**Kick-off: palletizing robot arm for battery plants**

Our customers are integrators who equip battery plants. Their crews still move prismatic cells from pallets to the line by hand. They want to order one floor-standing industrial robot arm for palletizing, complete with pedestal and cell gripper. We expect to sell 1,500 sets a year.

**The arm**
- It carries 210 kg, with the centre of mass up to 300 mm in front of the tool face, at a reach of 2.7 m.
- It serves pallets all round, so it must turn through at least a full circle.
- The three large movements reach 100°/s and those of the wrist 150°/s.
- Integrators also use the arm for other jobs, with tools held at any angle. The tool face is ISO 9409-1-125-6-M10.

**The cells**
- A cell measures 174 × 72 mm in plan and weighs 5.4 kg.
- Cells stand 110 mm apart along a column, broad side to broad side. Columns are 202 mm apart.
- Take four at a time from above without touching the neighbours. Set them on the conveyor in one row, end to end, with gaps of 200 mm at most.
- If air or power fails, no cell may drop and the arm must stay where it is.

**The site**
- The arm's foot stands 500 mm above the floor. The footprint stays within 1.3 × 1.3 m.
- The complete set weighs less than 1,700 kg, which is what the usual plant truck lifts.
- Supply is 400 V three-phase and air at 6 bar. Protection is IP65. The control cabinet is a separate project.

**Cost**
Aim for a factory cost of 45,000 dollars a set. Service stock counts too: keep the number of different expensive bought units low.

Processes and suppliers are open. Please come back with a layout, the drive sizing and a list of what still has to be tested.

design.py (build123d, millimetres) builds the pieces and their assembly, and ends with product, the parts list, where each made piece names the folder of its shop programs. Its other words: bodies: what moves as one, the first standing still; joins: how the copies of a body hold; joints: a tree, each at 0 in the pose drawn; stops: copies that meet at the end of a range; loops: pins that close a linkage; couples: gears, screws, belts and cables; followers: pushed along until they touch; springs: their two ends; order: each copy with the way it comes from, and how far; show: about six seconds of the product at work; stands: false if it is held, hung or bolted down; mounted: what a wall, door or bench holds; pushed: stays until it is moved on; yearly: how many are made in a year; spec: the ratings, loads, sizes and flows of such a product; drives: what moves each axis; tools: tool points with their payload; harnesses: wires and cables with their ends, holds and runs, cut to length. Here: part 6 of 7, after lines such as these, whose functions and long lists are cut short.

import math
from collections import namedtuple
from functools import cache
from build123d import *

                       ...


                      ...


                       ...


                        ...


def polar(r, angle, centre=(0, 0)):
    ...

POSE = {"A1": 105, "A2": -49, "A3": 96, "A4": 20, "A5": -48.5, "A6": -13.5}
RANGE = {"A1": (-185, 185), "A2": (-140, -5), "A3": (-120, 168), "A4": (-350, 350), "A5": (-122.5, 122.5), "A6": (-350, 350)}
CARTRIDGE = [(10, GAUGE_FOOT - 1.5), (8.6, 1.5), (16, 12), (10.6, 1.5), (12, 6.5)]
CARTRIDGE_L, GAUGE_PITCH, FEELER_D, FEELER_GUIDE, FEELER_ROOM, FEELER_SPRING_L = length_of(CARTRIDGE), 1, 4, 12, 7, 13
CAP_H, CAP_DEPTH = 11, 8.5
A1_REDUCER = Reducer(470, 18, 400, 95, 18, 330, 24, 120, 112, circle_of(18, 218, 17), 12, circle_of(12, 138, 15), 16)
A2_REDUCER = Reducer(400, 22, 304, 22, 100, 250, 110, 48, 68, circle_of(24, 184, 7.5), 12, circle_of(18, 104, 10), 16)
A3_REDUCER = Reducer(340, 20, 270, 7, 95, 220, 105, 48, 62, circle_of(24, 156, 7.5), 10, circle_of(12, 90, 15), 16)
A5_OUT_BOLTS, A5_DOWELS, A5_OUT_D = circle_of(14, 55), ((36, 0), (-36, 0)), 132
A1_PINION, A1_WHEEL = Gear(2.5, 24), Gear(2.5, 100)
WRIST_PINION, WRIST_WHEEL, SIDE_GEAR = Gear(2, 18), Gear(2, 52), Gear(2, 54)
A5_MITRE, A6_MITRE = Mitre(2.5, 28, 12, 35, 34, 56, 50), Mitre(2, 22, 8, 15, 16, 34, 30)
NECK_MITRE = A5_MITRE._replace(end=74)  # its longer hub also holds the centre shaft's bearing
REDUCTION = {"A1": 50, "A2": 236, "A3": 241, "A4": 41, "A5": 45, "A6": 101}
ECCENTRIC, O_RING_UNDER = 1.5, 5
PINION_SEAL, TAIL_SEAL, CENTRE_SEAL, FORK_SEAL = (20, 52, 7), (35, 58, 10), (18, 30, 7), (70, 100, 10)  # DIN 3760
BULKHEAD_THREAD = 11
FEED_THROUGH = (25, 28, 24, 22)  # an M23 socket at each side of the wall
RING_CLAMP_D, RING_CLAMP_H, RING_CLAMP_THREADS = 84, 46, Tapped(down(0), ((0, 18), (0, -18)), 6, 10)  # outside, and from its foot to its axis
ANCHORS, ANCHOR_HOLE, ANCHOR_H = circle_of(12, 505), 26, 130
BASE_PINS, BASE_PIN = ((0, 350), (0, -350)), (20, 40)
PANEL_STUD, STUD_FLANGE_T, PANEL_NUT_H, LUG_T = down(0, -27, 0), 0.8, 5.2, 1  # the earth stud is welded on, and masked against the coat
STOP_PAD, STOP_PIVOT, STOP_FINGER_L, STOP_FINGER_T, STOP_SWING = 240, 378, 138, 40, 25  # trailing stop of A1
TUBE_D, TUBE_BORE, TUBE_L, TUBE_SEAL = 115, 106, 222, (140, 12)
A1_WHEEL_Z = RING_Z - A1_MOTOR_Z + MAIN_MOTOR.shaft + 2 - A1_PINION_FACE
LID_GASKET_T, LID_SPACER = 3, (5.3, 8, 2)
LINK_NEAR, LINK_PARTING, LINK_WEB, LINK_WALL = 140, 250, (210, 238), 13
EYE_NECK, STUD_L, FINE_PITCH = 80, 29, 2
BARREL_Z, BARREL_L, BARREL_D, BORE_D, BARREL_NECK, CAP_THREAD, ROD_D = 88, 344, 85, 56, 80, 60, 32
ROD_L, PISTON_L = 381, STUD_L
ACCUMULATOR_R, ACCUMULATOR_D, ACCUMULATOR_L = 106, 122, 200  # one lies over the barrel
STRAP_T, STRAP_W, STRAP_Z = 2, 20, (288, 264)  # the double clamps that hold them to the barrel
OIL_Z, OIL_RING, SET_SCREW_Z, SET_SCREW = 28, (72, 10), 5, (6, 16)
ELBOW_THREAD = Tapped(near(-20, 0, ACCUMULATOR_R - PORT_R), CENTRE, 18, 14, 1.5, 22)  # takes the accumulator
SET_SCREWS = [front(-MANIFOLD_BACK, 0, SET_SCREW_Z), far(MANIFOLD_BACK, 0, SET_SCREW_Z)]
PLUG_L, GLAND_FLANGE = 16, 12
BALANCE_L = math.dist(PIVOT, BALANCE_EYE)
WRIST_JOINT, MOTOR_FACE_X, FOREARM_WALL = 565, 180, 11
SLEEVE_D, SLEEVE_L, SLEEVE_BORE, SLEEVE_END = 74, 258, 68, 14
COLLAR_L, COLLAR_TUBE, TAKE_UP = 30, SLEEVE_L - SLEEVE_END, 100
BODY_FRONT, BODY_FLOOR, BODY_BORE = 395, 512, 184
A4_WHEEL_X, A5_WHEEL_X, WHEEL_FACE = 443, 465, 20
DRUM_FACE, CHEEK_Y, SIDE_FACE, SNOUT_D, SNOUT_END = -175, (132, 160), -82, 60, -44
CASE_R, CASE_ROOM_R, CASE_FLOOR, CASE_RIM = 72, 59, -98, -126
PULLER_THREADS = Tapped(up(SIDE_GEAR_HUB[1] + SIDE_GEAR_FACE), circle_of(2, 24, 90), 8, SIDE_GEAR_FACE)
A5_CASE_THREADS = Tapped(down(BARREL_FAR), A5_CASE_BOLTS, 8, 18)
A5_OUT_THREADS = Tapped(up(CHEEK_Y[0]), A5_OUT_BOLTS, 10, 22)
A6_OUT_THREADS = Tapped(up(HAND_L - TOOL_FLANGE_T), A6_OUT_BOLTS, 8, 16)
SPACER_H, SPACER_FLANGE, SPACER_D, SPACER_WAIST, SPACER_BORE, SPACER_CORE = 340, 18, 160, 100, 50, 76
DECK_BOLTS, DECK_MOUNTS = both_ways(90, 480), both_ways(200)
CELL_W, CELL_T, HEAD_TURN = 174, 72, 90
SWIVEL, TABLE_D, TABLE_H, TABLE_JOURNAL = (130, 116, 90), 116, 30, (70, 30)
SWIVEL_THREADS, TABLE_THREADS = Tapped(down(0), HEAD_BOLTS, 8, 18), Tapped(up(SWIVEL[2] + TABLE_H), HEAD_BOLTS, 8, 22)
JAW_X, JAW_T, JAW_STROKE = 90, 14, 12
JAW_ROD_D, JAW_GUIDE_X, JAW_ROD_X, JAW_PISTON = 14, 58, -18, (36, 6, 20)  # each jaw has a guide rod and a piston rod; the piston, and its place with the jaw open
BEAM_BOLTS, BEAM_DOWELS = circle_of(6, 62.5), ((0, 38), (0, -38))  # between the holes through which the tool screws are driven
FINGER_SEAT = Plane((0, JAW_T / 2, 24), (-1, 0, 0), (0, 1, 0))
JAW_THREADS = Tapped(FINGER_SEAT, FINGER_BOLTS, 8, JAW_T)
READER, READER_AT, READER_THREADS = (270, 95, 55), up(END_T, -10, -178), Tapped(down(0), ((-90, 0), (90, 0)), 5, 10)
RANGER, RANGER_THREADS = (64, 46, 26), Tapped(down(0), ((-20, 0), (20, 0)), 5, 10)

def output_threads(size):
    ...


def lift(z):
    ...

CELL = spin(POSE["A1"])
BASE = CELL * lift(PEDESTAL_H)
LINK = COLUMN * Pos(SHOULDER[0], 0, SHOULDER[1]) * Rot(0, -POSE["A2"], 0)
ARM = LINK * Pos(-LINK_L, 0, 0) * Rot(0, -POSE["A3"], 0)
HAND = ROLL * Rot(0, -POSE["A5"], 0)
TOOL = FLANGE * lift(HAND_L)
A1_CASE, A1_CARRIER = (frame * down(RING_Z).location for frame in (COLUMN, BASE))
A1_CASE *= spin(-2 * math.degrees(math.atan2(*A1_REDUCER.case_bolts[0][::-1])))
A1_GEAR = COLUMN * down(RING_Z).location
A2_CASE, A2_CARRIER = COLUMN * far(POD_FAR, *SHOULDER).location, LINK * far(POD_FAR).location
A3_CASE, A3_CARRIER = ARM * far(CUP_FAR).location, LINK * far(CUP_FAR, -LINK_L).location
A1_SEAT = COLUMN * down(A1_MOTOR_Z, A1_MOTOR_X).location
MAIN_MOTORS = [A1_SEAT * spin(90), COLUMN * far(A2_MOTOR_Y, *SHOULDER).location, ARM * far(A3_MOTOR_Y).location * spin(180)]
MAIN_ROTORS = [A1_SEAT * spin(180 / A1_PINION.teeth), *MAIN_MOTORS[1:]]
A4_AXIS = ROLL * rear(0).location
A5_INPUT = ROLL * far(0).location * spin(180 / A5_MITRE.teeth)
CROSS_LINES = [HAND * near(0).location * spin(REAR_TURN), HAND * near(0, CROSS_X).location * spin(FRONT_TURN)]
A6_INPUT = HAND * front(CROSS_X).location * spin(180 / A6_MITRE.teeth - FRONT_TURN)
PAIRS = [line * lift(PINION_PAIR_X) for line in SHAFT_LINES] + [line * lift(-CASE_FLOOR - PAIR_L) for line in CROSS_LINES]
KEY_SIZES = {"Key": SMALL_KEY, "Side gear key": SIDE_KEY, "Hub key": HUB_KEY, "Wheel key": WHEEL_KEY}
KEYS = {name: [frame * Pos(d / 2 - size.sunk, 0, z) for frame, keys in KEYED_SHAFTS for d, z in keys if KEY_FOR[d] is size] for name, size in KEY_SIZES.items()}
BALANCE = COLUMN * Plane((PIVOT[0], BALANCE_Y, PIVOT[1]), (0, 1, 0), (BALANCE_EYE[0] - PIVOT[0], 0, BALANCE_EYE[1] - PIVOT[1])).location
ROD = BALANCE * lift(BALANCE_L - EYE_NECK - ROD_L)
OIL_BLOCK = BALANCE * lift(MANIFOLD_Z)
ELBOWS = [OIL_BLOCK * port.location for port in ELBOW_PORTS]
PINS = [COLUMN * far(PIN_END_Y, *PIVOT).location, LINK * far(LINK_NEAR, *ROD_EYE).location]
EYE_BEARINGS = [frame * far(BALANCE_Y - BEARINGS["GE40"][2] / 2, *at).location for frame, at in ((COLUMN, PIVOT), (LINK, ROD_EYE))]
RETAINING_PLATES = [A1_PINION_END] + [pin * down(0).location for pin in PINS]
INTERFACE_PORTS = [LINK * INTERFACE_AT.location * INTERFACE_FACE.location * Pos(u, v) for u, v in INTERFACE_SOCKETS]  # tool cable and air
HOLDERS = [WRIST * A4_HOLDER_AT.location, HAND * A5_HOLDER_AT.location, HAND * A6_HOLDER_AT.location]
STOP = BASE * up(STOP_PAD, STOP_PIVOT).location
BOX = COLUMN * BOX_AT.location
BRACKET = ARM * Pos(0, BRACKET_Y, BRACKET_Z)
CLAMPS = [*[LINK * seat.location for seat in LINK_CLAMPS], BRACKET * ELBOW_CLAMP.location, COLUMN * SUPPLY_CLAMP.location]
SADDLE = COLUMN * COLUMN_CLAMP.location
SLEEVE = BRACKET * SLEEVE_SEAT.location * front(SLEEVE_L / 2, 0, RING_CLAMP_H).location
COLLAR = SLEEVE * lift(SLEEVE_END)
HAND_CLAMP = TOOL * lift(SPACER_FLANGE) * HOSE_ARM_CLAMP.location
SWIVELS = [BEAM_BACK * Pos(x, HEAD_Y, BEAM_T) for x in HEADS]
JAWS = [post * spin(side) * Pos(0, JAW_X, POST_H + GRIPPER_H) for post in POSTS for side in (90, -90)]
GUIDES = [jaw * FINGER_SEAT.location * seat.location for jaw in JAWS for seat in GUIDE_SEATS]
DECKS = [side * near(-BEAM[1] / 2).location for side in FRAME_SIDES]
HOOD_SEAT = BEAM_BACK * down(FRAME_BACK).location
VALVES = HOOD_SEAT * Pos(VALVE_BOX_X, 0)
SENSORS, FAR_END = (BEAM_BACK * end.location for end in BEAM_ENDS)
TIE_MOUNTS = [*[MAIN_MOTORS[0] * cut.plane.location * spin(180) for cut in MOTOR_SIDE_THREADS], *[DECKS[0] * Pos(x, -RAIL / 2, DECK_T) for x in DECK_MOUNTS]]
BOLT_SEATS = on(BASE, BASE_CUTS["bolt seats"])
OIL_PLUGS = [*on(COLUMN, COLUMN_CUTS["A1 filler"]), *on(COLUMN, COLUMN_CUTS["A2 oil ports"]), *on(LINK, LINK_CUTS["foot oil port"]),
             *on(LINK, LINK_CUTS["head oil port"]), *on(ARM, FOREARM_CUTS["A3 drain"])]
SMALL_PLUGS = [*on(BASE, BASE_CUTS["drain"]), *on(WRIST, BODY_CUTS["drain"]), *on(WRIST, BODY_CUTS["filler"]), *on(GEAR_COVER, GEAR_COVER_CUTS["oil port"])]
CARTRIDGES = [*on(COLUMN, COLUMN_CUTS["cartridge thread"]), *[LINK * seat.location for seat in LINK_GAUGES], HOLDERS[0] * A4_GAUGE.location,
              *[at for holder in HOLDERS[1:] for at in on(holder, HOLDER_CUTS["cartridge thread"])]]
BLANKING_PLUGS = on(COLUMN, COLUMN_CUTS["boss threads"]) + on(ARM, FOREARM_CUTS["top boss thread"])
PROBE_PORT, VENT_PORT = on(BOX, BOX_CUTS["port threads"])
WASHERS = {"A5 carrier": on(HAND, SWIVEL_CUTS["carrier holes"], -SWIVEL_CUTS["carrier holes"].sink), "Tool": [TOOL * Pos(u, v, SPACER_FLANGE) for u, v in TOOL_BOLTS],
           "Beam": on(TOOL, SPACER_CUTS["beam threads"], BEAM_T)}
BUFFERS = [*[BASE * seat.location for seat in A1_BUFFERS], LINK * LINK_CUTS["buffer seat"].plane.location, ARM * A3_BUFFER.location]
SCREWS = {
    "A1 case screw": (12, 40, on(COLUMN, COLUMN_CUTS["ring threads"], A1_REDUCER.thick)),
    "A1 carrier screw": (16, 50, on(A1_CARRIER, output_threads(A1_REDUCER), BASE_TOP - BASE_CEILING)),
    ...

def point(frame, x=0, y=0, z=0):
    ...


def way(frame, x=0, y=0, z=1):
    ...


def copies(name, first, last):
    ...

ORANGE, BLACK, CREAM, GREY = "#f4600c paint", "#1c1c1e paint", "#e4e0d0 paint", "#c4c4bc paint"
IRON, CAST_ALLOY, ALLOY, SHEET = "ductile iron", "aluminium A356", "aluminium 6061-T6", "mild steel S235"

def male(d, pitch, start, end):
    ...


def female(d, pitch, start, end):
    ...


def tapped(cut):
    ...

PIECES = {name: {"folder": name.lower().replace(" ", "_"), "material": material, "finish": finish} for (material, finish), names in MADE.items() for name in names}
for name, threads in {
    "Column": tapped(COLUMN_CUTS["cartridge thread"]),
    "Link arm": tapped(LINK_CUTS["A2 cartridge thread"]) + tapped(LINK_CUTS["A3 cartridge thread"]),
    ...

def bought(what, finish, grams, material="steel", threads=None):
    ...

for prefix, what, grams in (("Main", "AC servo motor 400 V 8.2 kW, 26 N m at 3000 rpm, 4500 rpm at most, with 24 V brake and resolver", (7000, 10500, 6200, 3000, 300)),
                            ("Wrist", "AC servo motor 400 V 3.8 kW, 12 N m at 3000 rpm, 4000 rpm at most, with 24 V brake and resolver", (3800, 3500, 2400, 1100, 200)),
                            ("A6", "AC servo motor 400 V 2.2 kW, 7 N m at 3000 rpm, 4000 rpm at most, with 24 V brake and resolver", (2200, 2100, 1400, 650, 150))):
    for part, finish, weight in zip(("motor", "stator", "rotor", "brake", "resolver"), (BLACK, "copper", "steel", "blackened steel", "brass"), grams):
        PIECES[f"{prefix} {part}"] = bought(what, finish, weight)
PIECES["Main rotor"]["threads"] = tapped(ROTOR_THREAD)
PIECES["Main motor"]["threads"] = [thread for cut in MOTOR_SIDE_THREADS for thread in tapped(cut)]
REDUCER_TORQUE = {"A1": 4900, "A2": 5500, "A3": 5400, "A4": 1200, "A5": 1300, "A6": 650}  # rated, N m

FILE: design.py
for axis, size, grams in (("A1", A1_REDUCER, (27000, 32000, 9200, 1000, 2100, 7600)), ("A2", A2_REDUCER, (21000, 23000, 6300, 1000, 1600, 1200)),
                          ("A3", A3_REDUCER, (12500, 16500, 2700, 750, 1400, 1000))):
    what = f"cycloidal reducer {REDUCTION[axis]}:1, {REDUCER_TORQUE[axis]} N m, with main bearings" + (", hollow" if axis == "A1" else "")
    PIECES |= {
        f"{axis} reducer case": bought(what, ORANGE, grams[0]),
        f"{axis} reducer carrier": bought(what, "steel", grams[1], threads=tapped(output_threads(size))),
        f"{axis} cycloid disc": bought(what, "steel", grams[2]),
        f"{axis} crankshaft": bought(what, "blackened steel", grams[3]),
        f"{axis} main bearing": bought(what, "chrome", grams[4]),
        f"{axis} lip seal": bought(what, "black rubber", 120, "rubber FKM"),
        "A1 centre gear" if axis == "A1" else f"{axis} reducer input": bought(what, "steel", grams[5]),
        f"{axis} O-ring": {"bought": f"ORING {size.body - O_RING_UNDER}x3"}}
for axis, threads, grams in (("A4", None, (6500, 8000, 1200)), ("A5", tapped(A5_OUT_THREADS), (5500, 5400, 900)), ("A6", tapped(A6_OUT_THREADS), (2300, 2900, 170))):
    what = f"cycloidal reducer {REDUCTION[axis]}:1, {REDUCER_TORQUE[axis]} N m, sealed, with output bearing"
    PIECES |= {f"{axis} reducer case": bought(what, ORANGE, grams[0]), f"{axis} reducer input": bought(what, "steel", grams[2]),
               f"{axis} reducer output": bought(what, ORANGE if axis == "A4" else "steel", grams[1], threads=threads)}
PIECES["A5 reducer case"]["threads"] = tapped(A5_CASE_THREADS)
# The eye bearings need no grease
for name, what, grams in (("Eye", "spherical plain bearing GE40 UK-2RS", 320), ("Neck", "ball bearing 6208", 370), ("Tail", "ball bearing 6007", 155), ("Fork", "ball bearing 61914-2RS", 350)):
    PIECES |= {f"{name} bearing inner": bought(what, "chrome", round(0.3 * grams)), f"{name} bearing outer": bought(what, "chrome", round(0.7 * grams))}
PIECES |= {name: {"bought": f"ISO4762 M{d}x{length}"} for name, (d, length, _) in SCREWS.items()}
for name in ("Wrist screw", "A4 keeper screw", "A5 case screw", "A5 carrier screw", "A6 case screw", "Gear cover screw", "Holder screw"):
    PIECES[name]["finish"] = ORANGE  # the wrist gets its top coat after assembly
PIECES |= {f"{joint} washer": {"bought": "ISO7089 M10"} for joint in WASHERS}
PIECES |= {name: bought("parallel key DIN 6885 A {}x{}x{}".format(*size), "steel", round(math.prod(size[:3]) * 0.0073)) for name, size in KEY_SIZES.items()}
PIECES |= {name: {"bought": what} for name, what in {
    "Anchor rod": f"ROD M20x{ANCHOR_H}", "Anchor washer": "ISO7089 M20", "Anchor nut": "ISO4032 M20", "Locating pin": "ISO2338 {}x{}".format(*BASE_PIN), "Wrist dowel": "ISO2338 8x20",
    "Base washer": "ISO7089 M24", "Base bolt": "ISO4017 M24x65", "Earth stud": "ISO4017 M8x90", "Earth nut": "ISO4032 M8", "Panel nut": "ISO4032 M6",
    "A5 dowel": "ISO2338 10x40", "Tool dowel": "ISO2338 10x20", "Head dowel": "ISO2338 6x16",
    "Gear bearing inner": "BEARING 6204", "Gear bearing outer": "BEARING 6204", "Centre bearing inner": "BEARING 6202", "Centre bearing outer": "BEARING 6202",
    "Motor O-ring": "ORING 125x3", "Wrist motor O-ring": "ORING 75x3", "Manifold O-ring": "ORING 75x3", "Gland O-ring": "ORING 57x3", "Stud O-ring": "ORING 21x3",
    "Face O-ring": "ORING 105x3", "Neck O-ring": "ORING 140x3", "Large O-ring": "ORING 179x3", "A6 O-ring": "ORING 119x3", "Snout O-ring": "ORING 60x3", "Set screw": "ISO4026 M{}x{}".format(*SET_SCREW)}.items()}
for name, size, grams in (("Tube", (TUBE_D, *TUBE_SEAL), 70), ("Pinion", PINION_SEAL, 10), ("Tail", TAIL_SEAL, 25), ("Centre", CENTRE_SEAL, 6), ("Fork", FORK_SEAL, 60)):
    PIECES[f"{name} seal"] = bought("radial shaft seal DIN 3760 {}x{}x{}".format(*size), "black rubber", grams, "rubber FKM")

GRIPPER_UNIT = f"wide parallel gripper with guide rods, normally closed: its spring grips with 320 N a jaw, its air cylinder of bore {JAW_PISTON[0]} opens at 5 bar, with jaw switch"
SWIVEL_UNIT = "pneumatic rotary actuator with table, 90 degrees, 10 N m at 6 bar, with damped stops"
RETRACTOR = f"dress pack retractor {SLEEVE_D} x {SLEEVE_L}, stroke {TAKE_UP}, pulls with 30 to 55 N, free length 325"
PIECES |= {
    "Diamond pin": bought("flat-sided dowel pin {} m6 x {} with shank r6, hardened and ground".format(*BASE_PIN), "steel", 78),
    "Power socket": bought("modular heavy-duty socket 24B, 24 contacts 830 V 40 A and leading frame earth, in its bulkhead housing with two levers, potted at the back", "grey paint", 420, "aluminium"),
    "Round socket": bought("M23 socket 630 V, bulkhead, potted at the back", "nickel", 70, "brass", [male(20, 1.5, 0, -BULKHEAD_THREAD)]),
    "Feed-through": bought("M23 bulkhead coupler 630 V, sealed, with a socket at each side", "nickel", 105, "brass", [male(FEED_THROUGH[0], 1.5, 0, -BULKHEAD_THREAD)]),
    "Feed-through nut": bought("lock nut M25x1.5", "nickel", 7, "brass", [female(FEED_THROUGH[0], 1.5, 0, 4)]),
    "Air fitting": bought("bulkhead push-in fitting 10 mm", "nickel", 50, "brass", [male(20, 1.5, 0, -BULKHEAD_THREAD)]),
    "Socket nut": bought("lock nut M20x1.5", "nickel", 6, "brass", [female(20, 1.5, 0, 4)]),
    "Cable gland": bought("cable gland M12x1.5, screened", "nickel", 18, "brass", [male(12, 1.5, 0, -BULKHEAD_THREAD)]),
    "Lid spacer": bought("spacer ring {}x{}x{}".format(*LID_SPACER), "stainless steel", 0.45),
    "Vent plug": bought("pressure equalising plug M16x1.5", "nickel", 20, "brass", [male(16, 1.5, 0, -8)]),
    "Probe socket": bought("M12 panel socket, 4 pins, M16x1.5, with leads", "nickel", 22, "brass", [male(16, 1.5, 0, -BULKHEAD_THREAD)]),
    "Cable bushing": bought("insulating bushing for a 106 mm bore, with rounded rim", "black plastic", 38, "PA6"),
    "Earth bar": bought("earth terminal bar, 12 ways to 16 mm2, for an M8 stud", "brass", 210, "brass"),
    "Panel stud": bought("weld stud ISO 13918 PT M6x16", "copper", 4, SHEET, [male(6, 1, 16, STUD_FLANGE_T)]),
    "Earth washer": bought("toothed contact washer 8.4x16x1", "zinc steel", 1.1, "spring steel"),
    "Blanking plug": bought("threaded blanking plug M12", "white plastic", 2, "PA6", [male(12, 1.75, 0, -8)]),
    "Stop cap": bought("push-on cap 40 mm", "white plastic", 3, "LDPE") | {"flexible": True},
    "Cartridge cap": bought("screw cap M12x1", "white plastic", 1.5, "PA6", [female(CARTRIDGE[4][0], GAUGE_PITCH, 0, CAP_DEPTH)]),
    "Feeler spring": bought("compression spring 0.5 x 6.3, free length 18", "steel", 0.2, "spring steel"),
    "Feeler clip": bought("retaining clip DIN 6799 3.2", "blackened steel", 0.1, "spring steel") | {"flexible": True},
    "Oil plug": bought("magnetic screw plug DIN 908 M18x1.5 with sealing ring", "zinc steel", 34, threads=[male(18, 1.5, 0, -12)]),
    "Small oil plug": bought("magnetic screw plug DIN 908 M14x1.5 with sealing ring", "zinc steel", 18, threads=[male(14, 1.5, 0, -12)]),
    "Sealing washer": bought("copper washer DIN 7603 A 8x14x1", "copper", 0.9, "copper"),
    "Buffer": bought("polyurethane buffer sleeve 32x50x40", "#f4600c plastic", 56, "TPU"),
    "Clamp plate": bought("cover plate DIN 3015, group 6", "zinc steel", 58),
    "Accumulator": bought("diaphragm accumulator 1.4 L, 330 bar, with bonded seal", BLACK, 3600, threads=[male(18, 1.5, 0, -12)]),
    "Accumulator elbow": bought("adjustable elbow fitting M14x1.5 to M18x1.5, 400 bar, with seal", BLACK, 170, threads=[male(14, 1.5, 0, -11), *tapped(ELBOW_THREAD)]),
    "Accumulator clamp": bought(f"double band clamp {BARREL_D}/{ACCUMULATOR_D} x {STRAP_W} with saddle", BLACK, 240),
    "Pressure gauge": bought("pressure gauge 40 mm, 315 bar, with bonded seal", "stainless steel", 90, threads=[male(10, 1, 0, -9)]),
    "Bursting disc": bought("bursting disc plug M10x1, 300 bar, with bonded seal", "brass", 30, "brass", [male(10, 1, 0, -9)]),
    "Fill coupling": bought("test and filling coupling M10x1, 630 bar, with check valve, seal and cap", "zinc steel", 70, threads=[male(10, 1, 0, -8)]),
    "Breather": bought("sintered breather filter M5", "brass", 2, "brass", [male(5, 0.8, 0, -5)]),
    "Piston seal": bought("polyurethane U-cup piston seal 46x56x6, 400 bar", "#2a5caa plastic", 4, "TPU"),
    "Rod seal": bought("polyurethane U-cup rod seal 32x40x6, 400 bar", "#2a5caa plastic", 3, "TPU"),
    "Piston guide band": bought("split guide band 53x56x10, bronze-filled PTFE", "#7a5c34 plastic", 8, "PTFE") | {"flexible": True},
    "Rod guide band": bought("split guide band 32x35x10, bronze-filled PTFE", "#7a5c34 plastic", 5, "PTFE") | {"flexible": True},
    "Bellows": bought("vented rod bellows 39/32 x 82, 60 to 340 long, with band clamps", "black rubber", 110, "rubber NBR"),
    "Shaft spring": bought("compression spring 1.5 x 14, free length 15", "steel", 2, "spring steel"),
    "Circlip": bought("circlip DIN 471 19x1.2", "blackened steel", 1.2, "spring steel") | {"flexible": True},
    "Bore circlip": bought("circlip DIN 472 47x1.75", "blackened steel", 6, "spring steel") | {"flexible": True},
    "A1 pinion": bought("input gear m2.5 z24 with splined bore, hardened and ground, grade 5", "steel", 530),
    "Wrist pinion": bought("spur gear m2 z18, bore 15 with keyway, hardened and ground, grade 5", "steel", 140),
    "A4 wheel": bought("spur gear m2 z52, bore 60 with keyway, hardened and ground, grade 5", "steel", 870),
    "A5 wheel": bought("spur gear m2 z52 with hub, bore 36 with keyway, hardened and ground, grade 5", "steel", 1400),
    "Side gear": bought("spur gear m2 z54 with hub and puller threads, bore 19 with keyway, hardened and ground, grade 5", "steel", 980, threads=tapped(PULLER_THREADS)),
    "Neck mitre gear": bought("mitre gear m2.5 z28 with long hub, hardened and ground", "steel", 440),
    "A5 mitre gear": bought("mitre gear m2.5 z28, hardened and ground", "steel", 300),
    "A6 mitre gear": bought("mitre gear m2 z22, hardened and ground", "steel", 100),
    "Tie mount": bought("screw-on cable tie mount 18x28 for M5, heat-stabilised", "black plastic", 4, "PA6"),
    "Hose saddle": bought("pipe saddle with two ears, 53 mm", "zinc steel", 130),
    "Sleeve clamp": bought(f"hinged ring clamp {SLEEVE_D} mm with foot", "black plastic", 70, "PA6-GF30", tapped(RING_CLAMP_THREADS)),
    "Hand clamp": bought("hinged ring clamp 53 mm with foot", "black plastic", 150, "PA6-GF30", tapped(RING_CLAMP_THREADS)),
    "Guide sleeve": bought(RETRACTOR, "black plastic", 260, "PA6"),
    "Hose collar": bought(RETRACTOR, "black plastic", 150, "acetal (POM)"),
    "Return spring": bought(RETRACTOR, "steel", 75, "spring steel"),
    "Clamp half": bought("hose clamp half DIN 3015, 53 mm", "black plastic", 45, "PA6"),
    "Head swivel": bought(SWIVEL_UNIT, "aluminium", 3200, "aluminium", tapped(SWIVEL_THREADS)),
    "Head table": bought(SWIVEL_UNIT, "aluminium", 1200, "aluminium", tapped(TABLE_THREADS)),
    "Gripper body": bought(GRIPPER_UNIT, "aluminium", 2700, "aluminium"),
    "Gripper jaw": bought(GRIPPER_UNIT, "aluminium", 600, "aluminium", tapped(JAW_THREADS)),
    "Valve cluster": bought("valve terminal 24 V 3 W with IO-Link: regulator with gauge, three bistable 3/2 valves and an input module on a sub-base", "#4a4038 plastic", 750, "aluminium"),
    "Valve box": bought("IO-Link master 24 V with air distributor and inlet check valve, in its box", GREY, 2300, "aluminium"),
    "Tray sensor": bought("photoelectric sensor 24 V 1 W", "#35508c plastic", 90, "ABS", tapped(RANGER_THREADS)),
    "Code reader": bought("code reader 24 V 5 W with light bar", "#e0ded4 paint", 1100, "aluminium", tapped(READER_THREADS)),
    "Distance sensor": bought("laser distance sensor 24 V 1 W", "#d8b830 plastic", 90, "ABS", tapped(RANGER_THREADS))}


def body_of(name, *more):
    return [f"{name} {part}-{k}" for k in more for part in ("motor", "stator", "brake", "resolver")]


def case_side(axis):
    return [f"{axis} reducer case-1", f"{axis} lip seal-1", *copies(f"{axis} main bearing", 1, 2)]


def carrier_side(axis):
    return [f"{axis} reducer carrier-1", *copies(f"{axis} cycloid disc", 1, 2), *copies(f"{axis} crankshaft", 1, 3)]


def all_screws(*names):
    return [copy for name in names for copy in copies(name, 1, len(SCREWS[name][2]))]


def clamp_set(first, last):
    return copies("Clamp half", 2 * first - 1, 2 * last) + copies("Clamp plate", first, last) + copies("Clamp screw", 2 * first - 1, 2 * last)


def shaft_line(k):
    return [f"Wrist rotor-{k}", f"Connecting shaft-{k}", f"Shaft spring-{k}", f"A{k + 3} pinion shaft-1", f"Wrist pinion-{k}", f"Key-{k + 4}",
            *copies("Coupling", 2 * k - 1, 2 * k), *copies("Gear bearing inner", 2 * k - 1, 2 * k)]


def cross_line(k):
    return [f"Cross shaft-{k}", f"Circlip-{k}", f"A6 mitre gear-{k + 1}", f"Key-{k + 2}", f"Side gear key-{k}", *copies("Gear bearing inner", 2 * k + 3, 2 * k + 4)]


def cartridge_set(first, last):
    return [copy for name in ("Gauge cartridge", "Feeler pin", "Feeler spring", "Feeler clip", "Cartridge cap") for copy in copies(name, first, last)]


BODIES = {
    "base": ["Base-1"],
    "trailing stop": ["Stop finger-1"],
    "column": ["Column-1", *case_side("A1"), *case_side("A2"), "A1 O-ring-1", "A2 O-ring-1", *body_of("Main", 1, 2), *copies("Motor O-ring", 1, 2), "Tube seal-1", "Tie bracket-1", *copies("Tie mount", 1, 2),
               "Converter box-1", "Converter board-1", "Box lid-1", "Lid gasket-1", *copies("Lid spacer", 1, 4), *copies("Cable gland", 1, 7), "Vent plug-1", "Probe socket-1", *copies("Oil plug", 1, 3),
               "Pivot pin-1", "Eye bearing inner-1", "Pin plate-1", "Retaining screw-2", "Hose saddle-1", *clamp_set(5, 5), *copies("Tie mount screw", 1, 2), *cartridge_set(1, 1), *copies("Blanking plug", 1, 4),
               *all_screws("A1 case screw", "A1 motor screw", "A2 case screw", "A2 motor screw", "Tie bracket screw", "Box screw", "Board screw", "Lid screw", "Saddle screw")],
    "A1 rotor": ["Main rotor-1", "A1 pinion-1", "Retaining plate-1", "Retaining screw-1"],
    "A1 input": ["A1 centre gear-1"],
    "A2 rotor": ["Main rotor-2", "A2 reducer input-1"],
    "link arm": ["Link arm-1", *carrier_side("A2"), *carrier_side("A3"), "Shoulder cover-1", "Elbow cover-1", "Buffer-3", "Stop pin-3", *copies("Face O-ring", 1, 2),
                 *copies("Oil plug", 4, 5), "Earth screw-1", "Pivot pin-2", "Eye bearing inner-2",
                 "Clevis plate-1", *copies("Pin sleeve", 1, 2), "Retaining screw-3", *clamp_set(1, 3), *cartridge_set(2, 3), "Stop cap-1",
                 "Interface bracket-1", "Round socket-3", "Air fitting-2", *copies("Socket nut", 4, 5),
                 *all_screws("A2 carrier screw", "A3 carrier screw", "Link cover screw", "Interface screw")],
    "cylinder": ["Cylinder eye-1", "Eye bearing outer-1", "Cylinder cap-1", "Barrel-1", "Rod gland-1", "Rod seal-1", "Rod guide band-1", "Manifold-1", *copies("Manifold O-ring", 1, 2),
                 *copies("Accumulator", 1, 2), *copies("Accumulator elbow", 1, 2), *copies("Accumulator clamp", 1, 2),
                 "Pressure gauge-1", "Bursting disc-1", "Bellows-1", "Gland O-ring-1", *copies("Set screw", 1, 2), "Breather-1", "Fill coupling-1"],
    "piston rod": ["Piston rod-1", "Piston-1", "Piston seal-1", "Piston guide band-1", "Stud O-ring-1", "Rod eye-1", "Eye bearing outer-2"],
    "forearm": ["Forearm-1", *case_side("A3"), "A3 O-ring-1", *body_of("Main", 3), "Motor O-ring-3", *body_of("Wrist", 1, 2), *body_of("A6", 1), "Socket plate-1",
                *copies("Feed-through", 1, 2), *copies("Feed-through nut", 1, 2), "Hose bracket-1", *clamp_set(4, 4), "Buffer-4", "Oil plug-6", "Blanking plug-5",
                "Guide sleeve-1", "Return spring-1", *copies("Sleeve clamp", 1, 2), *all_screws("Sleeve clamp screw"),
                *cartridge_set(4, 4), "A4 cartridge holder-1", *copies("Holder screw", 1, 2), *copies("Wrist motor O-ring", 1, 2), *copies("Bore circlip", 1, 2), *all_screws("A4 keeper screw"),
                "Stop pin-4", "Socket gasket-1", *copies("Small oil plug", 2, 3), "Large O-ring-2", *copies("Pinion seal", 1, 2), "Tail seal-1",
                "Wrist body-1", *copies("Wrist dowel", 1, 2), "Motor plate-1", "A4 reducer case-1", "Tail bearing outer-1", *copies("Gear bearing outer", 1, 4), *copies("Pinion spacer", 1, 2),
                *all_screws("A3 case screw", "A3 motor screw", "Wrist motor screw", "Wrist screw", "Motor plate screw", "A6 motor screw", "Socket plate screw", "Hose bracket screw")],
    "hose collar": ["Hose collar-1"],
    "A3 rotor": ["Main rotor-3", "A3 reducer input-1"],
    "A4 rotor": shaft_line(1),
    "A4 input": ["A4 reducer input-1", "A4 wheel-1", "Hub key-2"],
    "neck": ["Wrist neck-1", "A4 reducer output-1", "Neck sleeve-1", "Neck bearing outer-1", "Fork bearing outer-1", "A5 reducer case-1", "Fork seal-1", "Neck O-ring-1", "Face O-ring-3",
             *all_screws("Neck screw", "A5 case screw")],
    "A5 rotor": shaft_line(2),
    "A5 wheel": ["A5 wheel-1"],
    "hollow shaft": ["Hollow shaft-1", "Neck mitre gear-1", "Hub key-1", "Wheel key-1", "Neck bearing inner-1", "Tail bearing inner-1", "Centre bearing outer-1", "Centre seal-1"],
    "A5 input": ["A5 reducer input-1", "A5 mitre gear-1", "Hub key-3"],
    "hand": ["Swivel housing-1", "A5 reducer output-1", "Gear case-1", "Gear cover-1", "Fork bearing inner-1", "A6 reducer case-1", *copies("Gear bearing outer", 5, 8),
             *copies("Bearing spacer", 1, 2), *copies("Bearing retainer", 1, 2), *cartridge_set(5, 6), *copies("Cartridge holder", 1, 2), *copies("Holder screw", 3, 6),
             "Fork sleeve-1", *copies("A5 dowel", 1, 2), *copies("A5 carrier washer", 1, len(A5_OUT_BOLTS)),
             "A6 O-ring-1", "Snout O-ring-1", "Gear gasket-1", *copies("Sealing washer", 1, 4), "Small oil plug-4",
             *all_screws("A5 carrier screw", "A6 case screw", "Gear case screw", "Retainer screw", "Gear cover screw")],
    "A6 rotor": ["A6 rotor-1", "A6 coupling-1"],
    "centre shaft": ["Centre shaft-1", "A6 mitre gear-1", "Key-1", "Centre bearing inner-1"],
    "rear cross shaft": cross_line(1),
    "side gear": ["Side gear-1"],
    "front cross shaft": [*cross_line(2), "Side gear-2"],
    "A6 input": ["A6 reducer input-1", "A6 mitre gear-4", "Key-2"],
    "tool": ["Tool flange-1", "A6 reducer output-1", "Gripper spacer-1", "Hose arm-1", "Gripper beam-1", *copies("Beam rail", 1, 2), *copies("Head swivel", 1, 4), *copies("Head dowel", 1, 8),
             *copies("Tool dowel", 1, 3), *copies("Tool washer", 1, 6), *copies("Beam washer", 1, 6),
             "Valve box-1", "Sensor bracket-1", "Code reader-1", *copies("Sensor block", 1, 2), "Distance sensor-1", "Tray sensor-1", "Hand clamp-1", *copies("Valve cluster", 1, 4),
             *copies("Deck plate", 1, 2), *copies("Back plate", 1, 2), "Spacer hood-1", "End plate-1", *copies("Tie mount", 3, 4), *copies("Tie mount screw", 3, 4),
             *all_screws("Flange screw", "Tool screw", "Beam screw", "Rail screw", "Swivel screw", "Hose arm screw", "Hand clamp screw", "Cluster screw", "Valve box screw", "Sensor bracket screw",
                         "Sensor screw", "Sensor block screw", "Deck screw", "Back plate screw", "Hood screw", "End plate screw")],
    **{f"head {k}": [f"Head table-{k}", f"Head post-{k}", f"Gripper body-{k}", *copies("Head dowel", 4 * k + 5, 4 * k + 8), *copies("Gripper screw", 4 * k - 3, 4 * k)] for k in range(1, 5)},
    **{f"jaw {k}": [f"Gripper jaw-{k}", f"Finger-{k}", f"Grip pad-{k}", *copies("Finger screw", 2 * k - 1, 2 * k), *copies("Cell guide", 2 * k - 1, 2 * k),
                    *copies("Guide screw", 4 * k - 3, 4 * k)] for k in range(1, 9)}}


def hinge(name, parent, frame, moves=None):
    return {"name": name, "type": "hinge", "on": parent, "moves": moves or name, "at": point(frame), "axis": way(frame)}


def robot_axis(name, parent, child, frame):
    return hinge(name, parent, frame, child) | {"range": [end - POSE[name] for end in RANGE[name]], "after": {other: 0 for other in POSE if other != name}}


JOINTS = [
    robot_axis("A1", "base", "column", A1_GEAR),
    robot_axis("A2", "column", "link arm", LINK * near(LINK_NEAR).location),
    robot_axis("A3", "link arm", "forearm", ARM * near(LINK_NEAR).location),
    robot_axis("A4", "forearm", "neck", A4_AXIS * lift(BODY_FRONT)),
    robot_axis("A5", "neck", "hand", HAND * near(0).location),
    robot_axis("A6", "hand", "tool", HAND * rear(DRUM_FACE).location),
    hinge("trailing stop", "base", STOP) | {"range": [-STOP_SWING, STOP_SWING]},
    hinge("A1 input", "column", A1_GEAR * lift(A1_WHEEL_Z)),
    hinge("A1 rotor", "column", MAIN_ROTORS[0]),
    hinge("A2 rotor", "column", MAIN_ROTORS[1]),
    hinge("A3 rotor", "forearm", MAIN_ROTORS[2]),
    hinge("A4 input", "forearm", A4_AXIS * lift(A4_WHEEL_X)),
    hinge("A4 rotor", "forearm", PAIRS[0]),
    hinge("A5 input", "neck", A5_INPUT),
    hinge("hollow shaft", "neck", A4_AXIS * lift(NECK_MITRE.end)),
    hinge("A5 wheel", "forearm", A4_AXIS * lift(A5_WHEEL_X)),
    hinge("A5 rotor", "forearm", PAIRS[1]),
    hinge("A6 input", "hand", A6_INPUT),
    hinge("front cross shaft", "hand", PAIRS[3]),
    hinge("side gear", "hand", CROSS_LINES[0] * lift(-CASE_FLOOR)),
    hinge("rear cross shaft", "neck", PAIRS[2]),
    hinge("centre shaft", "neck", A4_AXIS * lift(A6_MITRE.end)),
    hinge("A6 rotor", "forearm", A4_AXIS * lift(WRIST_JOINT)),
    hinge("cylinder", "column", EYE_BEARINGS[0]),
    hinge("take-up", "forearm", COLLAR, "hose collar") | {"type": "slide", "range": [0, TAKE_UP]},
    hinge("piston rod", "cylinder", ROD) | {"type": "slide", "range": [round(EYE_NECK + ROD_L + STUD_L + BARREL_Z + PLUG_L - BALANCE_L, 1), round(EYE_NECK + ROD_L + BARREL_Z + BARREL_L - PLUG_L - BALANCE_L, 1)]},
    *[hinge(f"head {k}", "tool", swivel * lift(SWIVEL[2])) | {"range": [0, HEAD_TURN]} for k, swivel in enumerate(SWIVELS, 1)],
    *[{"name": f"jaw {k}", "type": "slide", "on": f"head {(k + 1) // 2}", "moves": f"jaw {k}", "at": point(jaw), "axis": way(jaw, 0, -1, 0), "range": [0, JAW_STROKE]} for k, jaw in enumerate(JAWS, 1)]]


def couple(follows, drive, ratio, follower, driver, **more):
    return {"follows": follows, "drive": drive, "ratio": ratio, "between": [follower, driver], **more}


SPUR = -WRIST_WHEEL.teeth / WRIST_PINION.teeth
COUPLES = [
    couple("A1 input", "A1", REDUCTION["A1"], "A1 centre gear-1", "A1 reducer carrier-1", unit=True),
    couple("A1 rotor", "A1 input", -A1_WHEEL.teeth / A1_PINION.teeth, "A1 pinion-1", "A1 centre gear-1"),
    couple("A2 rotor", "A2", -REDUCTION["A2"], "A2 reducer input-1", "A2 reducer carrier-1", unit=True),
    couple("A3 rotor", "A3", REDUCTION["A3"], "A3 reducer input-1", "A3 reducer carrier-1", unit=True),
    couple("A4 input", "A4", -REDUCTION["A4"], "A4 reducer input-1", "A4 reducer output-1", unit=True),
    couple("A4 rotor", "A4 input", SPUR, "Wrist pinion-1", "A4 wheel-1"),
    couple("A5 input", "A5", REDUCTION["A5"], "A5 reducer input-1", "A5 reducer output-1", unit=True),
    couple("hollow shaft", "A5 input", -1, "Neck mitre gear-1", "A5 mitre gear-1"),
    couple("A5 rotor", "A5 wheel", SPUR, "Wrist pinion-2", "A5 wheel-1"),
    couple("A6 input", "A6", REDUCTION["A6"], "A6 reducer input-1", "A6 reducer output-1", unit=True),
    couple("front cross shaft", "A6 input", -1, "A6 mitre gear-3", "A6 mitre gear-4"),
    couple("side gear", "front cross shaft", -1, "Side gear-1", "Side gear-2"),
    couple("centre shaft", "rear cross shaft", -1, "A6 mitre gear-1", "A6 mitre gear-2")]

EFFICIENCY, OVERLOAD = 0.85, 2.5


def drive(axis, motor, k, torque, stage, speed, **more):
    rated = min(round(torque * stage * REDUCTION[axis] * EFFICIENCY, -1), REDUCER_TORQUE[axis])
    return {"joint": axis, "by": [f"{motor} stator-{k}", f"{motor} rotor-{k}"], "rated": rated, "peak": rated * OVERLOAD, "speed": speed, "brake": True, **more}


# The A6 motor turns with A4 as well as with A5
# A2 is rated without the counterbalance, which carries 7 kN m more with the link arm level
# A spring closes both jaws of a head together, and air only opens them: with a hose off or the supply gone, two pads at 320 N
# and a friction of 0.5 still hold six times a cell's 53 N. They stand open, under air; each jaw is listed by itself
DRIVES = [drive("A1", "Main", 1, 26, A1_WHEEL.teeth / A1_PINION.teeth, 120), drive("A2", "Main", 2, 26, 1, 110), drive("A3", "Main", 3, 26, 1, 112),
          drive("A4", "Wrist", 1, 12, -SPUR, 179), drive("A5", "Wrist", 2, 12, -SPUR, 172, **{"with": "A4"}), drive("A6", "A6", 1, 7, 1, 219, **{"with": "A5"}),
          *[{"joint": f"head {k}", "by": [f"Head swivel-{k}", f"Head table-{k}"], "rated": 10, "peak": 10, "speed": 120} for k in range(1, 5)],
          *[{"joint": f"jaw {k}", "by": [f"Gripper body-{(k + 1) // 2}", f"Gripper jaw-{k}"], "rated": 320, "peak": 320, "speed": 60} for k in range(1, 9)]]

PRESSED = [
    ("Locating pin-1", "Top plate-1"), ("Diamond pin-1", "Top plate-1"), *[(f"Wrist dowel-{k}", "Wrist body-1") for k in (1, 2)], ("Cable tube-1", "Base-1"), ("Tube seal-1", "Column-1"),
    *[(f"Stop pin-{k}", seat) for k, seat in enumerate(("Base-1", "Base-1", "Link arm-1", "Forearm-1", "Base-1"), 1)],
    *[(seal, "Wrist body-1") for seal in ("Pinion seal-1", "Pinion seal-2", "Tail seal-1")], ("Centre seal-1", "Hollow shaft-1"), ("Fork seal-1", "Wrist neck-1"),
    ("Gauge post-1", "Base-1"), ("Cable bushing-1", "Cable tube-1"), ("Stop cap-1", "Stop pin-3"), ("Fork sleeve-1", "Gear case-1"),
    *[(f"A5 dowel-{k}", "Swivel housing-1") for k in (1, 2)], ("Tool dowel-1", "Tool flange-1"), *[(f"Tool dowel-{k}", "Gripper spacer-1") for k in (2, 3)],
    *[(f"Head dowel-{k}", "Gripper beam-1" if k < 9 else f"Head post-{(k - 5) // 4}") for k in range(1, 25)], *[(f"Coupling-{k}", f"Connecting shaft-{(k + 1) // 2}") for k in range(1, 5)],
    ("Eye bearing outer-1", "Cylinder eye-1"), ("Eye bearing outer-2", "Rod eye-1"),
    *[(f"Gear bearing inner-{k + 1}", ("A4 pinion shaft-1", "A5 pinion shaft-1", "Cross shaft-1", "Cross shaft-2")[k // 2]) for k in range(8)],
    *[(f"Wrist pinion-{k}", f"A{k + 3} pinion shaft-1") for k in (1, 2)],
    ("Neck bearing inner-1", "Hollow shaft-1"), ("Tail bearing inner-1", "Hollow shaft-1"),
    ("Centre bearing inner-1", "Centre shaft-1"), ("Centre bearing outer-1", "Neck mitre gear-1"), ("Fork bearing outer-1", "Wrist neck-1"),
    ("A4 wheel-1", "A4 reducer input-1"), ("Neck mitre gear-1", "Hollow shaft-1"), ("A5 mitre gear-1", "A5 reducer input-1"), ("Side gear-2", "Cross shaft-2"),
    ("A6 mitre gear-1", "Centre shaft-1"), ("A6 mitre gear-2", "Cross shaft-1"), ("A6 mitre gear-3", "Cross shaft-2"), ("A6 mitre gear-4", "A6 reducer input-1")]
LOCKED = [("Cylinder cap-1", "Cylinder eye-1"), ("Cylinder cap-1", "Barrel-1"), ("Rod gland-1", "Barrel-1"), ("Piston rod-1", "Piston-1"), ("Piston rod-1", "Rod eye-1")]
JOINS = [[a, b, "press"] for a, b in PRESSED] + [
    ["Pedestal drum-1", "Floor flange-1", "weld"], ["Pedestal drum-1", "Top plate-1", "weld"],  # MAG fillets
    ["Panel stud-1", "Connector panel-1", "weld"],  # by capacitor discharge
    *[[a, b, "glue"] for a, b in LOCKED],  # the threads carry the pull; an anaerobic adhesive only locks them
    *[[f"Grip pad-{k}", f"Finger-{k}", "glue"] for k in range(1, 9)],
    *[[f"Accumulator clamp-{k}", held, "clamp"] for k in (1, 2) for held in ("Barrel-1", f"Accumulator-{k}")], *[[f"Sleeve clamp-{k}", "Guide sleeve-1", "clamp"] for k in (1, 2)]]


# ---------------------------------------------------------------- order of assembly
def put(names, frame=None, travel=60):
    """Brings copies in along a frame's z axis; a negative travel brings them from the other side."""
    step = {"put": [names] if isinstance(names, str) else names}
    return step | ({"from": way(frame, 0, 0, math.copysign(1, travel)), "travel": abs(travel)} if frame is not None else {})


def drive_in(name, first=1, last=None):
    _, length, places = SCREWS[name]
    return put(copies(name, first, last or len(places)), places[first - 1], length + 2)


def lead_in(name, places, travel, centre):
    """One by one, from the side and then along their axis, where something overhangs them."""
    steps = []
    for k, at in enumerate(places, 1):
        u, v, _ = (centre.inverse() * at).position
        steps.append({"put": [f"{name}-{k}"], "path": [way(at, 0, 0, travel), way(centre, *polar(400, math.degrees(math.atan2(v, u))), 0)]})
    return steps


def group(name, *steps):
    return {"group": name, "steps": list(steps)}


def both_rings(name, k=1):
    return [f"{name} bearing inner-{k}", f"{name} bearing outer-{k}"]


def motor_unit(name, k):
    return [*body_of(name, k), f"{name} rotor-{k}"]


def wrist_reducer(axis):
    return [f"{axis} reducer {part}-1" for part in ("case", "output", "input")]


def fit_key(name, k):
    return put(f"{name}-{k}", KEYS[name][k - 1] * rear(0).location, 8)


def sealed_reducer(axis, frame, shaft, face_ring):
    return group(f"{axis} reducer", put([*case_side(axis), *carrier_side(axis), shaft]), put(f"{axis} O-ring-1", frame, -160), put(face_ring, frame, 10))


def sealed_motor(k, *more):
    return group(f"A{k} motor", put(motor_unit("Main", k)), put(f"Motor O-ring-{k}", MAIN_MOTORS[k - 1], 70), *more)


def bearing_pair(k, spacer):
    return [put(both_rings("Gear", 2 * k - 1), PAIRS[k - 1], 120), put(spacer, PAIRS[k - 1], 120), put(both_rings("Gear", 2 * k), PAIRS[k - 1], 120)]


def fit_finger(k):
    seat = JAWS[k - 1] * FINGER_SEAT.location
    guides = [step for n in (2 * k - 1, 2 * k) for step in (put(f"Cell guide-{n}", GUIDES[n - 1], 20), drive_in("Guide screw", 2 * n - 1, 2 * n))]
    return [put(f"Finger-{k}", seat, 20), drive_in("Finger screw", 2 * k - 1, 2 * k), put(f"Grip pad-{k}", seat, -20), *guides]


def fit_buffer(k):
    return [group(f"buffer {k}", put(f"Stop pin-{k}"), put(f"Buffer-{k}", BUFFERS[k - 1], -90)), put(f"@buffer {k}", BUFFERS[k - 1], 45)]


def fit_each(name, places, first, last, travel=25):
    return [put(f"{name}-{k}", places[k - 1], travel) for k in range(first, last + 1)]


def fit_tie_mounts(*numbers):
    return [step for k in numbers for step in (put(f"Tie mount-{k}", TIE_MOUNTS[k - 1], 25), drive_in("Tie mount screw", k, k))]


def fit_cartridge(k):
    seat = CARTRIDGES[k - 1]
    return [group(f"cartridge {k}", put(f"Gauge cartridge-{k}"), put(f"Feeler spring-{k}", seat, 20), put(f"Feeler pin-{k}", seat, 35), put(f"Feeler clip-{k}", seat * rear(0).location, 10)),
            put(f"@cartridge {k}", seat, 16), put(f"Cartridge cap-{k}", seat, 10)]


def fit_washers(joint):
    return put(copies(f"{joint} washer", 1, len(WASHERS[joint])), WASHERS[joint][0], 15)


def fit_head(k):
    return [group(f"post {k}", put(f"Head post-{k}"), put(copies("Head dowel", 4 * k + 5, 4 * k + 6), TOOL, -10), put(copies("Head dowel", 4 * k + 7, 4 * k + 8), TOOL, 10)),
            group(f"head {k}", put([f"Gripper body-{k}", *copies("Gripper jaw", 2 * k - 1, 2 * k)]), *fit_finger(2 * k - 1), *fit_finger(2 * k)),
            put([f"Head swivel-{k}", f"Head table-{k}"], TOOL, 20), drive_in("Swivel screw", 4 * k - 3, 4 * k),
            put(f"@post {k}", TOOL, 20), put(f"@head {k}", TOOL, 20), drive_in("Gripper screw", 4 * k - 3, 4 * k)]


# The wrist's rear face is set on the forearm with a flange sealant.
WRIST_STEPS = [
    put("Wrist neck-1"),
    group("centre shaft", put("Centre shaft-1"), put(both_rings("Centre"), A4_AXIS, -40), fit_key("Key", 1), put("A6 mitre gear-1", A4_AXIS, -40)),
    group("neck shafts", put("Hollow shaft-1"), put(both_rings("Neck"), A4_AXIS, -60), fit_key("Hub key", 1), put("Neck mitre gear-1", A4_AXIS, -40), put("@centre shaft", A4_AXIS, -540)),
    put("@neck shafts", A4_AXIS, 320), put("Neck sleeve-1", A4_AXIS, 490),
    group("A4 reducer", put(wrist_reducer("A4")), fit_key("Hub key", 2), put("A4 wheel-1", A4_AXIS, 30), put("Neck O-ring-1", A4_AXIS, -10), put("Large O-ring-2", A4_AXIS, 80)),
    put("@A4 reducer", A4_AXIS, 250), put(all_screws("Neck screw"), A4_AXIS, 170),
    fit_key("Wheel key", 1), put("A5 wheel-1", A4_AXIS, 80), put(both_rings("Tail"), A4_AXIS, 50),
    group("A5 reducer", put(wrist_reducer("A5")), put("Face O-ring-3", A5_INPUT, -40), fit_key("Hub key", 3), put("A5 mitre gear-1", A5_INPUT, -40)),

    put("@A5 reducer", A5_INPUT), drive_in("A5 case screw"), put(both_rings("Fork"), A5_INPUT, -40), put("Fork seal-1", A5_INPUT, -20),
    put("Wrist body-1", A4_AXIS, 170), drive_in("A4 keeper screw"), put(["Tail seal-1", "Centre seal-1"], A4_AXIS),
    *[step for k in (1, 2) for step in (group(f"A{k + 3} pinion", put(f"A{k + 3} pinion shaft-1"), fit_key("Key", k + 4), put(f"Wrist pinion-{k}", A4_AXIS, -30),
                                              *bearing_pair(k, f"Pinion spacer-{k}")),
                                        put(f"@A{k + 3} pinion", A4_AXIS, 130), put(f"Bore circlip-{k}", A4_AXIS), put(f"Pinion seal-{k}", A4_AXIS))],
    put("Motor plate-1", A4_AXIS), drive_in("Motor plate screw"),
    group("A6 motor", put(motor_unit("A6", 1)), put("A6 coupling-1", A4_AXIS, -40)), put("@A6 motor", A4_AXIS, 80), drive_in("A6 motor screw"),
    put(copies("Wrist dowel", 1, 2), A4_AXIS, 20),
    {"put": ["Swivel housing-1"], "path": [way(HAND, 0, 4, 0), way(HAND, -200, 0, 0)]}, put(copies("A5 dowel", 1, 2), A5_INPUT, 45), fit_washers("A5 carrier"), drive_in("A5 carrier screw"),
    group("A6 reducer", put(wrist_reducer("A6")), put("A6 O-ring-1", A6_INPUT, -60), fit_key("Key", 2), put("A6 mitre gear-4", A6_INPUT, -40)),
    put("@A6 reducer", A6_INPUT, 70), drive_in("A6 case screw"),
    *[group(f"cross shaft {k}", put(f"Cross shaft-{k}"), *bearing_pair(k + 2, f"Bearing spacer-{k}"), fit_key("Key", k + 2)) for k in (1, 2)],
    group("gear case", put("Gear case-1"), put("Fork sleeve-1", CROSS_LINES[0], -35), put("Snout O-ring-1", CROSS_LINES[0], -80),
          *[step for k in (1, 2) for step in (put(f"@cross shaft {k}", CROSS_LINES[0], 130), put(f"A6 mitre gear-{k + 1}", CROSS_LINES[0], -30))]),
    put("@gear case", CROSS_LINES[0], 90), put(copies("Sealing washer", 1, 4), CROSS_LINES[0], 45), drive_in("Gear case screw"),
    put(copies("Bearing retainer", 1, 2), CROSS_LINES[0], 40), drive_in("Retainer screw"),
    *[{"put": [f"Side gear key-{k}"], "path": [way(line, 6, 0, 0), way(line, 0, 0, 40)]} for k, line in enumerate(CROSS_LINES, 1)],
    *fit_each("Side gear", CROSS_LINES, 1, 2, 40), put(copies("Circlip", 1, 2), CROSS_LINES[0], 20),
    put("Gear gasket-1", CROSS_LINES[0], 20), put("Gear cover-1", CROSS_LINES[0], 20), drive_in("Gear cover screw"),
    put("Tool flange-1", TOOL, 20), drive_in("Flange screw"), *fit_each("Small oil plug", SMALL_PLUGS, 2, 4),
    *fit_each("Cartridge holder", HOLDERS[1:], 1, 2), drive_in("Holder screw", 3, 4), drive_in("Holder screw", 5, 6)]

# Its threads are drawn up to their shoulders with locking compound. The manifold is then turned until its straight back lies parallel
# to the rear eye's face, within 1 degree, and its set screws are tightened. The unit is pinned without pressure, and then evacuated, filled and charged through its coupling.
BALANCE_STEPS = [
    put("Barrel-1"), put(copies("Accumulator clamp", 1, 2), BALANCE, 200), put("Cylinder cap-1", BALANCE, -30), put("Cylinder eye-1", BALANCE, -40),
    group("piston", put("Piston rod-1"), put("Stud O-ring-1", BALANCE, -40), put("Piston-1", BALANCE, -40), put("Piston seal-1", BALANCE, -30), put("Piston guide band-1", BALANCE, -20)),
    put("@piston", BALANCE, 350), put("Breather-1", BALANCE * far(0).location, 10),
    put(copies("Manifold O-ring", 1, 2), BALANCE, 330), put("Manifold-1", BALANCE, 330), *fit_each("Set screw", [OIL_BLOCK * seat.location for seat in SET_SCREWS], 1, 2),
    group("gland", put("Rod gland-1"), put("Rod seal-1", BALANCE, -30), put("Rod guide band-1", BALANCE, -20), put("Gland O-ring-1", BALANCE, -20)),
    put("@gland", BALANCE, 300), put("Bellows-1", BALANCE, 260), put("Rod eye-1", BALANCE, 40),
    *fit_each("Accumulator elbow", ELBOWS, 1, 2), put(copies("Accumulator", 1, 2), BALANCE, -160), put(["Pressure gauge-1", "Bursting disc-1"], ELBOWS[0], 20),
    put("Fill coupling-1", ELBOWS[1], 20), put(both_rings("Eye", 1), PINS[0]), put(both_rings("Eye", 2), PINS[0])]

GRIPPER_STEPS = [
    put("Gripper beam-1"), put(copies("Beam rail", 1, 2), TOOL, -20), put(all_screws("Rail screw"), TOOL, -60),
    put(copies("Head dowel", 1, 8), TOOL, 10), *[step for k in range(1, 5) for step in fit_head(k)],
    group("sensors", put("Sensor bracket-1"), put("Code reader-1", SENSORS, 20), drive_in("Sensor screw"),
          *[step for k, name in enumerate(("Distance sensor-1", "Tray sensor-1"), 1)
            for step in (put(f"Sensor block-{k}", SENSORS, 20), put(name, SENSORS, 20), drive_in("Sensor block screw", 2 * k - 1, 2 * k))]),
    put("@sensors", SENSORS, 20), drive_in("Sensor bracket screw"), put("End plate-1", FAR_END, 20), drive_in("End plate screw"),
    put(copies("Back plate", 1, 2), HOOD_SEAT, 20), drive_in("Back plate screw"), put("Spacer hood-1", HOOD_SEAT, 20), drive_in("Hood screw"),
    put("Deck plate-1", DECKS[0], 20), drive_in("Deck screw", 1, len(DECK_BOLTS)), put("Deck plate-2", DECKS[1], 20), drive_in("Deck screw", len(DECK_BOLTS) + 1),
    put("Valve box-1", VALVES, 20), *lead_in("Valve box screw", SCREWS["Valve box screw"][2], 14, VALVES),
    *fit_tie_mounts(3, 4), put(copies("Valve cluster", 1, 4), DECKS[0], 20), drive_in("Cluster screw")]

ORDER = [
    group("pedestal", put("Floor flange-1"), put("Pedestal drum-1", CELL), put("Top plate-1", CELL)), put("@pedestal"),
    put(copies("Anchor rod", 1, 12), CELL, 220), put(copies("Anchor washer", 1, 12), CELL, 120), put(copies("Anchor nut", 1, 12), CELL, 120), put(["Locating pin-1", "Diamond pin-1"], CELL),
    sealed_reducer("A1", A1_CASE, "A1 centre gear-1", "Large O-ring-1"),
    group("base", put("Base-1"), put("Stop finger-1", CELL, 20), put("Stop pin-5", CELL, 90), *fit_buffer(1), *fit_buffer(2), put("Gauge post-1", CELL, 20),
          put("Strain relief-1", CELL, -200), drive_in("Strain relief screw"),
          *[{"put": [name], "path": [way(BASE, 0, 0, -drop), way(BASE, 80, 0, 0)]} for name, drop in (("Earth bar-1", 10), ("Earth stud-1", 95))],
          *[put(f"Earth {name}-{k}", CELL, 30) for k in (1, 2) for name in ("washer", "nut")], *fit_each("Small oil plug", SMALL_PLUGS, 1, 1)),
    group("turntable", put("Column-1"), put("@A1 reducer", A1_CASE, 170), drive_in("A1 case screw"), put("@base", A1_CASE), drive_in("A1 carrier screw"),
          put("Cable tube-1", CELL, 500), put("Tube seal-1", CELL, 300), put("Cable bushing-1", CELL, 300), put("Base cover-1", CELL, -20), drive_in("Base cover screw")),
    put("@turntable", CELL), *lead_in("Base washer", BOLT_SEATS, 30, CELL), *lead_in("Base bolt", BOLT_SEATS, 90, CELL),
    *fit_each("Oil plug", OIL_PLUGS, 1, 3),
    put("Tie bracket-1", CELL, 330), drive_in("Tie bracket screw"),
    sealed_motor(1, put("A1 pinion-1", A1_SEAT), put("Retaining plate-1", A1_SEAT, 20), drive_in("Retaining screw", 1, 1), *fit_tie_mounts(1, 2)),
    put("@A1 motor", CELL, 330), drive_in("A1 motor screw"),
    sealed_reducer("A2", A2_CASE, "A2 reducer input-1", "Face O-ring-1"), put("@A2 reducer", A2_CASE), drive_in("A2 case screw"),
    sealed_motor(2), put("@A2 motor", A2_CASE, -340), drive_in("A2 motor screw"),
    group("link arm", put("Link arm-1"), *fit_buffer(3), put("Stop cap-1", BUFFERS[2], 10), drive_in("Earth screw")), put("@link arm", A2_CASE, 130), drive_in("A2 carrier screw"),
    put("Interface bracket-1", A2_CASE, 20), drive_in("Interface screw"),
    put(["Round socket-3", "Air fitting-2"], INTERFACE_PORTS[0], 20), put(copies("Socket nut", 4, 5), INTERFACE_PORTS[0], -20),
    sealed_reducer("A3", A3_CASE, "A3 reducer input-1", "Face O-ring-2"), sealed_motor(3),
    group("forearm", put("Forearm-1"), *fit_buffer(4), put("@A3 reducer", A3_CASE), drive_in("A3 case screw"), put("@A3 motor", A3_CASE, -300), drive_in("A3 motor screw")),
    put("@forearm", A3_CASE, -100), drive_in("A3 carrier screw"), *fit_each("Oil plug", OIL_PLUGS, 4, 6),
    group("wrist", *WRIST_STEPS), put("@wrist", A4_AXIS, -240), *lead_in("Wrist screw", SCREWS["Wrist screw"][2], 225, A4_AXIS),
    *[step for k in (1, 2) for step in (
        group(f"A{k + 3} shaft", put(f"Connecting shaft-{k}"), put(f"Coupling-{2 * k - 1}", A4_AXIS, -30), put(f"Coupling-{2 * k}", A4_AXIS, 30)),
        group(f"A{k + 3} motor", put(motor_unit("Wrist", k)), put(f"Wrist motor O-ring-{k}", A4_AXIS, -45)),
        put(f"@A{k + 3} shaft", A4_AXIS, 830), put(f"Shaft spring-{k}", A4_AXIS), put(f"@A{k + 3} motor", A4_AXIS))],
    drive_in("Wrist motor screw"), put("A4 cartridge holder-1", HOLDERS[0], 20), drive_in("Holder screw", 1, 2), put("Pin sleeve-1", PINS[0], 210),
    group("counterbalance", *BALANCE_STEPS), {"put": ["@counterbalance"], "path": [[0, 9, 0], way(BALANCE, 0, -150, 0)]},
    put("Pin sleeve-2", PINS[0], 140), put(copies("Pivot pin", 1, 2), PINS[0], 210), put("Pin plate-1", PINS[0], -280), drive_in("Retaining screw", 2, 2),
    *lead_in("Clevis plate", RETAINING_PLATES[2:], 3, A2_CASE), drive_in("Retaining screw", 3, 3),
    *[step for k in range(1, 7) for step in fit_cartridge(k)], *fit_each("Blanking plug", BLANKING_PLUGS, 1, 5),
    group("converter", put("Converter box-1"), put(copies("Cable gland", 1, 7), BOX * front(0).location, 20), put(["Probe socket-1", "Vent plug-1"], VENT_PORT, 20)),
    put("@converter", BOX, 20), drive_in("Box screw"), put("Converter board-1", BOX, 80), drive_in("Board screw"),
    group("retractor", put(["Guide sleeve-1", "Hose collar-1", "Return spring-1"]), put("Sleeve clamp-1", SLEEVE, -50), put("Sleeve clamp-2", SLEEVE, 50)),
    group("hose guide", put("Hose bracket-1"), put("@retractor", BRACKET, 20), drive_in("Sleeve clamp screw")), put("@hose guide", BRACKET, 20), drive_in("Hose bracket screw"),
    put("Tool dowel-1", TOOL, 15), put("Gripper spacer-1", TOOL, 20), *lead_in("Tool washer", WASHERS["Tool"], 10, TOOL), put(all_screws("Tool screw"), TOOL, SPACER_H + 20),
    group("hose arm", put("Hose arm-1"), put("Hand clamp-1", HAND_CLAMP, 20), drive_in("Hand clamp screw")),
    put("@hose arm", TOOL * front(0).location), drive_in("Hose arm screw"), put(copies("Tool dowel", 2, 3), TOOL, 15),
    group("gripper", *GRIPPER_STEPS), put("@gripper", TOOL, 220),
    *[{"put": copies(name, 1, len(BEAM_BOLTS)), "path": [way(TOOL, 0, 0, 130), way(TOOL, 0, 400, 0)]} for name in ("Beam washer", "Beam screw")],  # between the inner heads
    *[put(f"Clamp half-{2 * k - 1}", clamp, 10) for k, clamp in enumerate(CLAMPS, 1)],
    *[step for k, clamp in enumerate(CLAMPS, 1) for step in (put(f"Clamp half-{2 * k}", clamp, 18), put(f"Clamp plate-{k}", clamp, 8), drive_in("Clamp screw", 2 * k - 1, 2 * k))],
    put("Hose saddle-1", SADDLE, 30), drive_in("Saddle screw"),
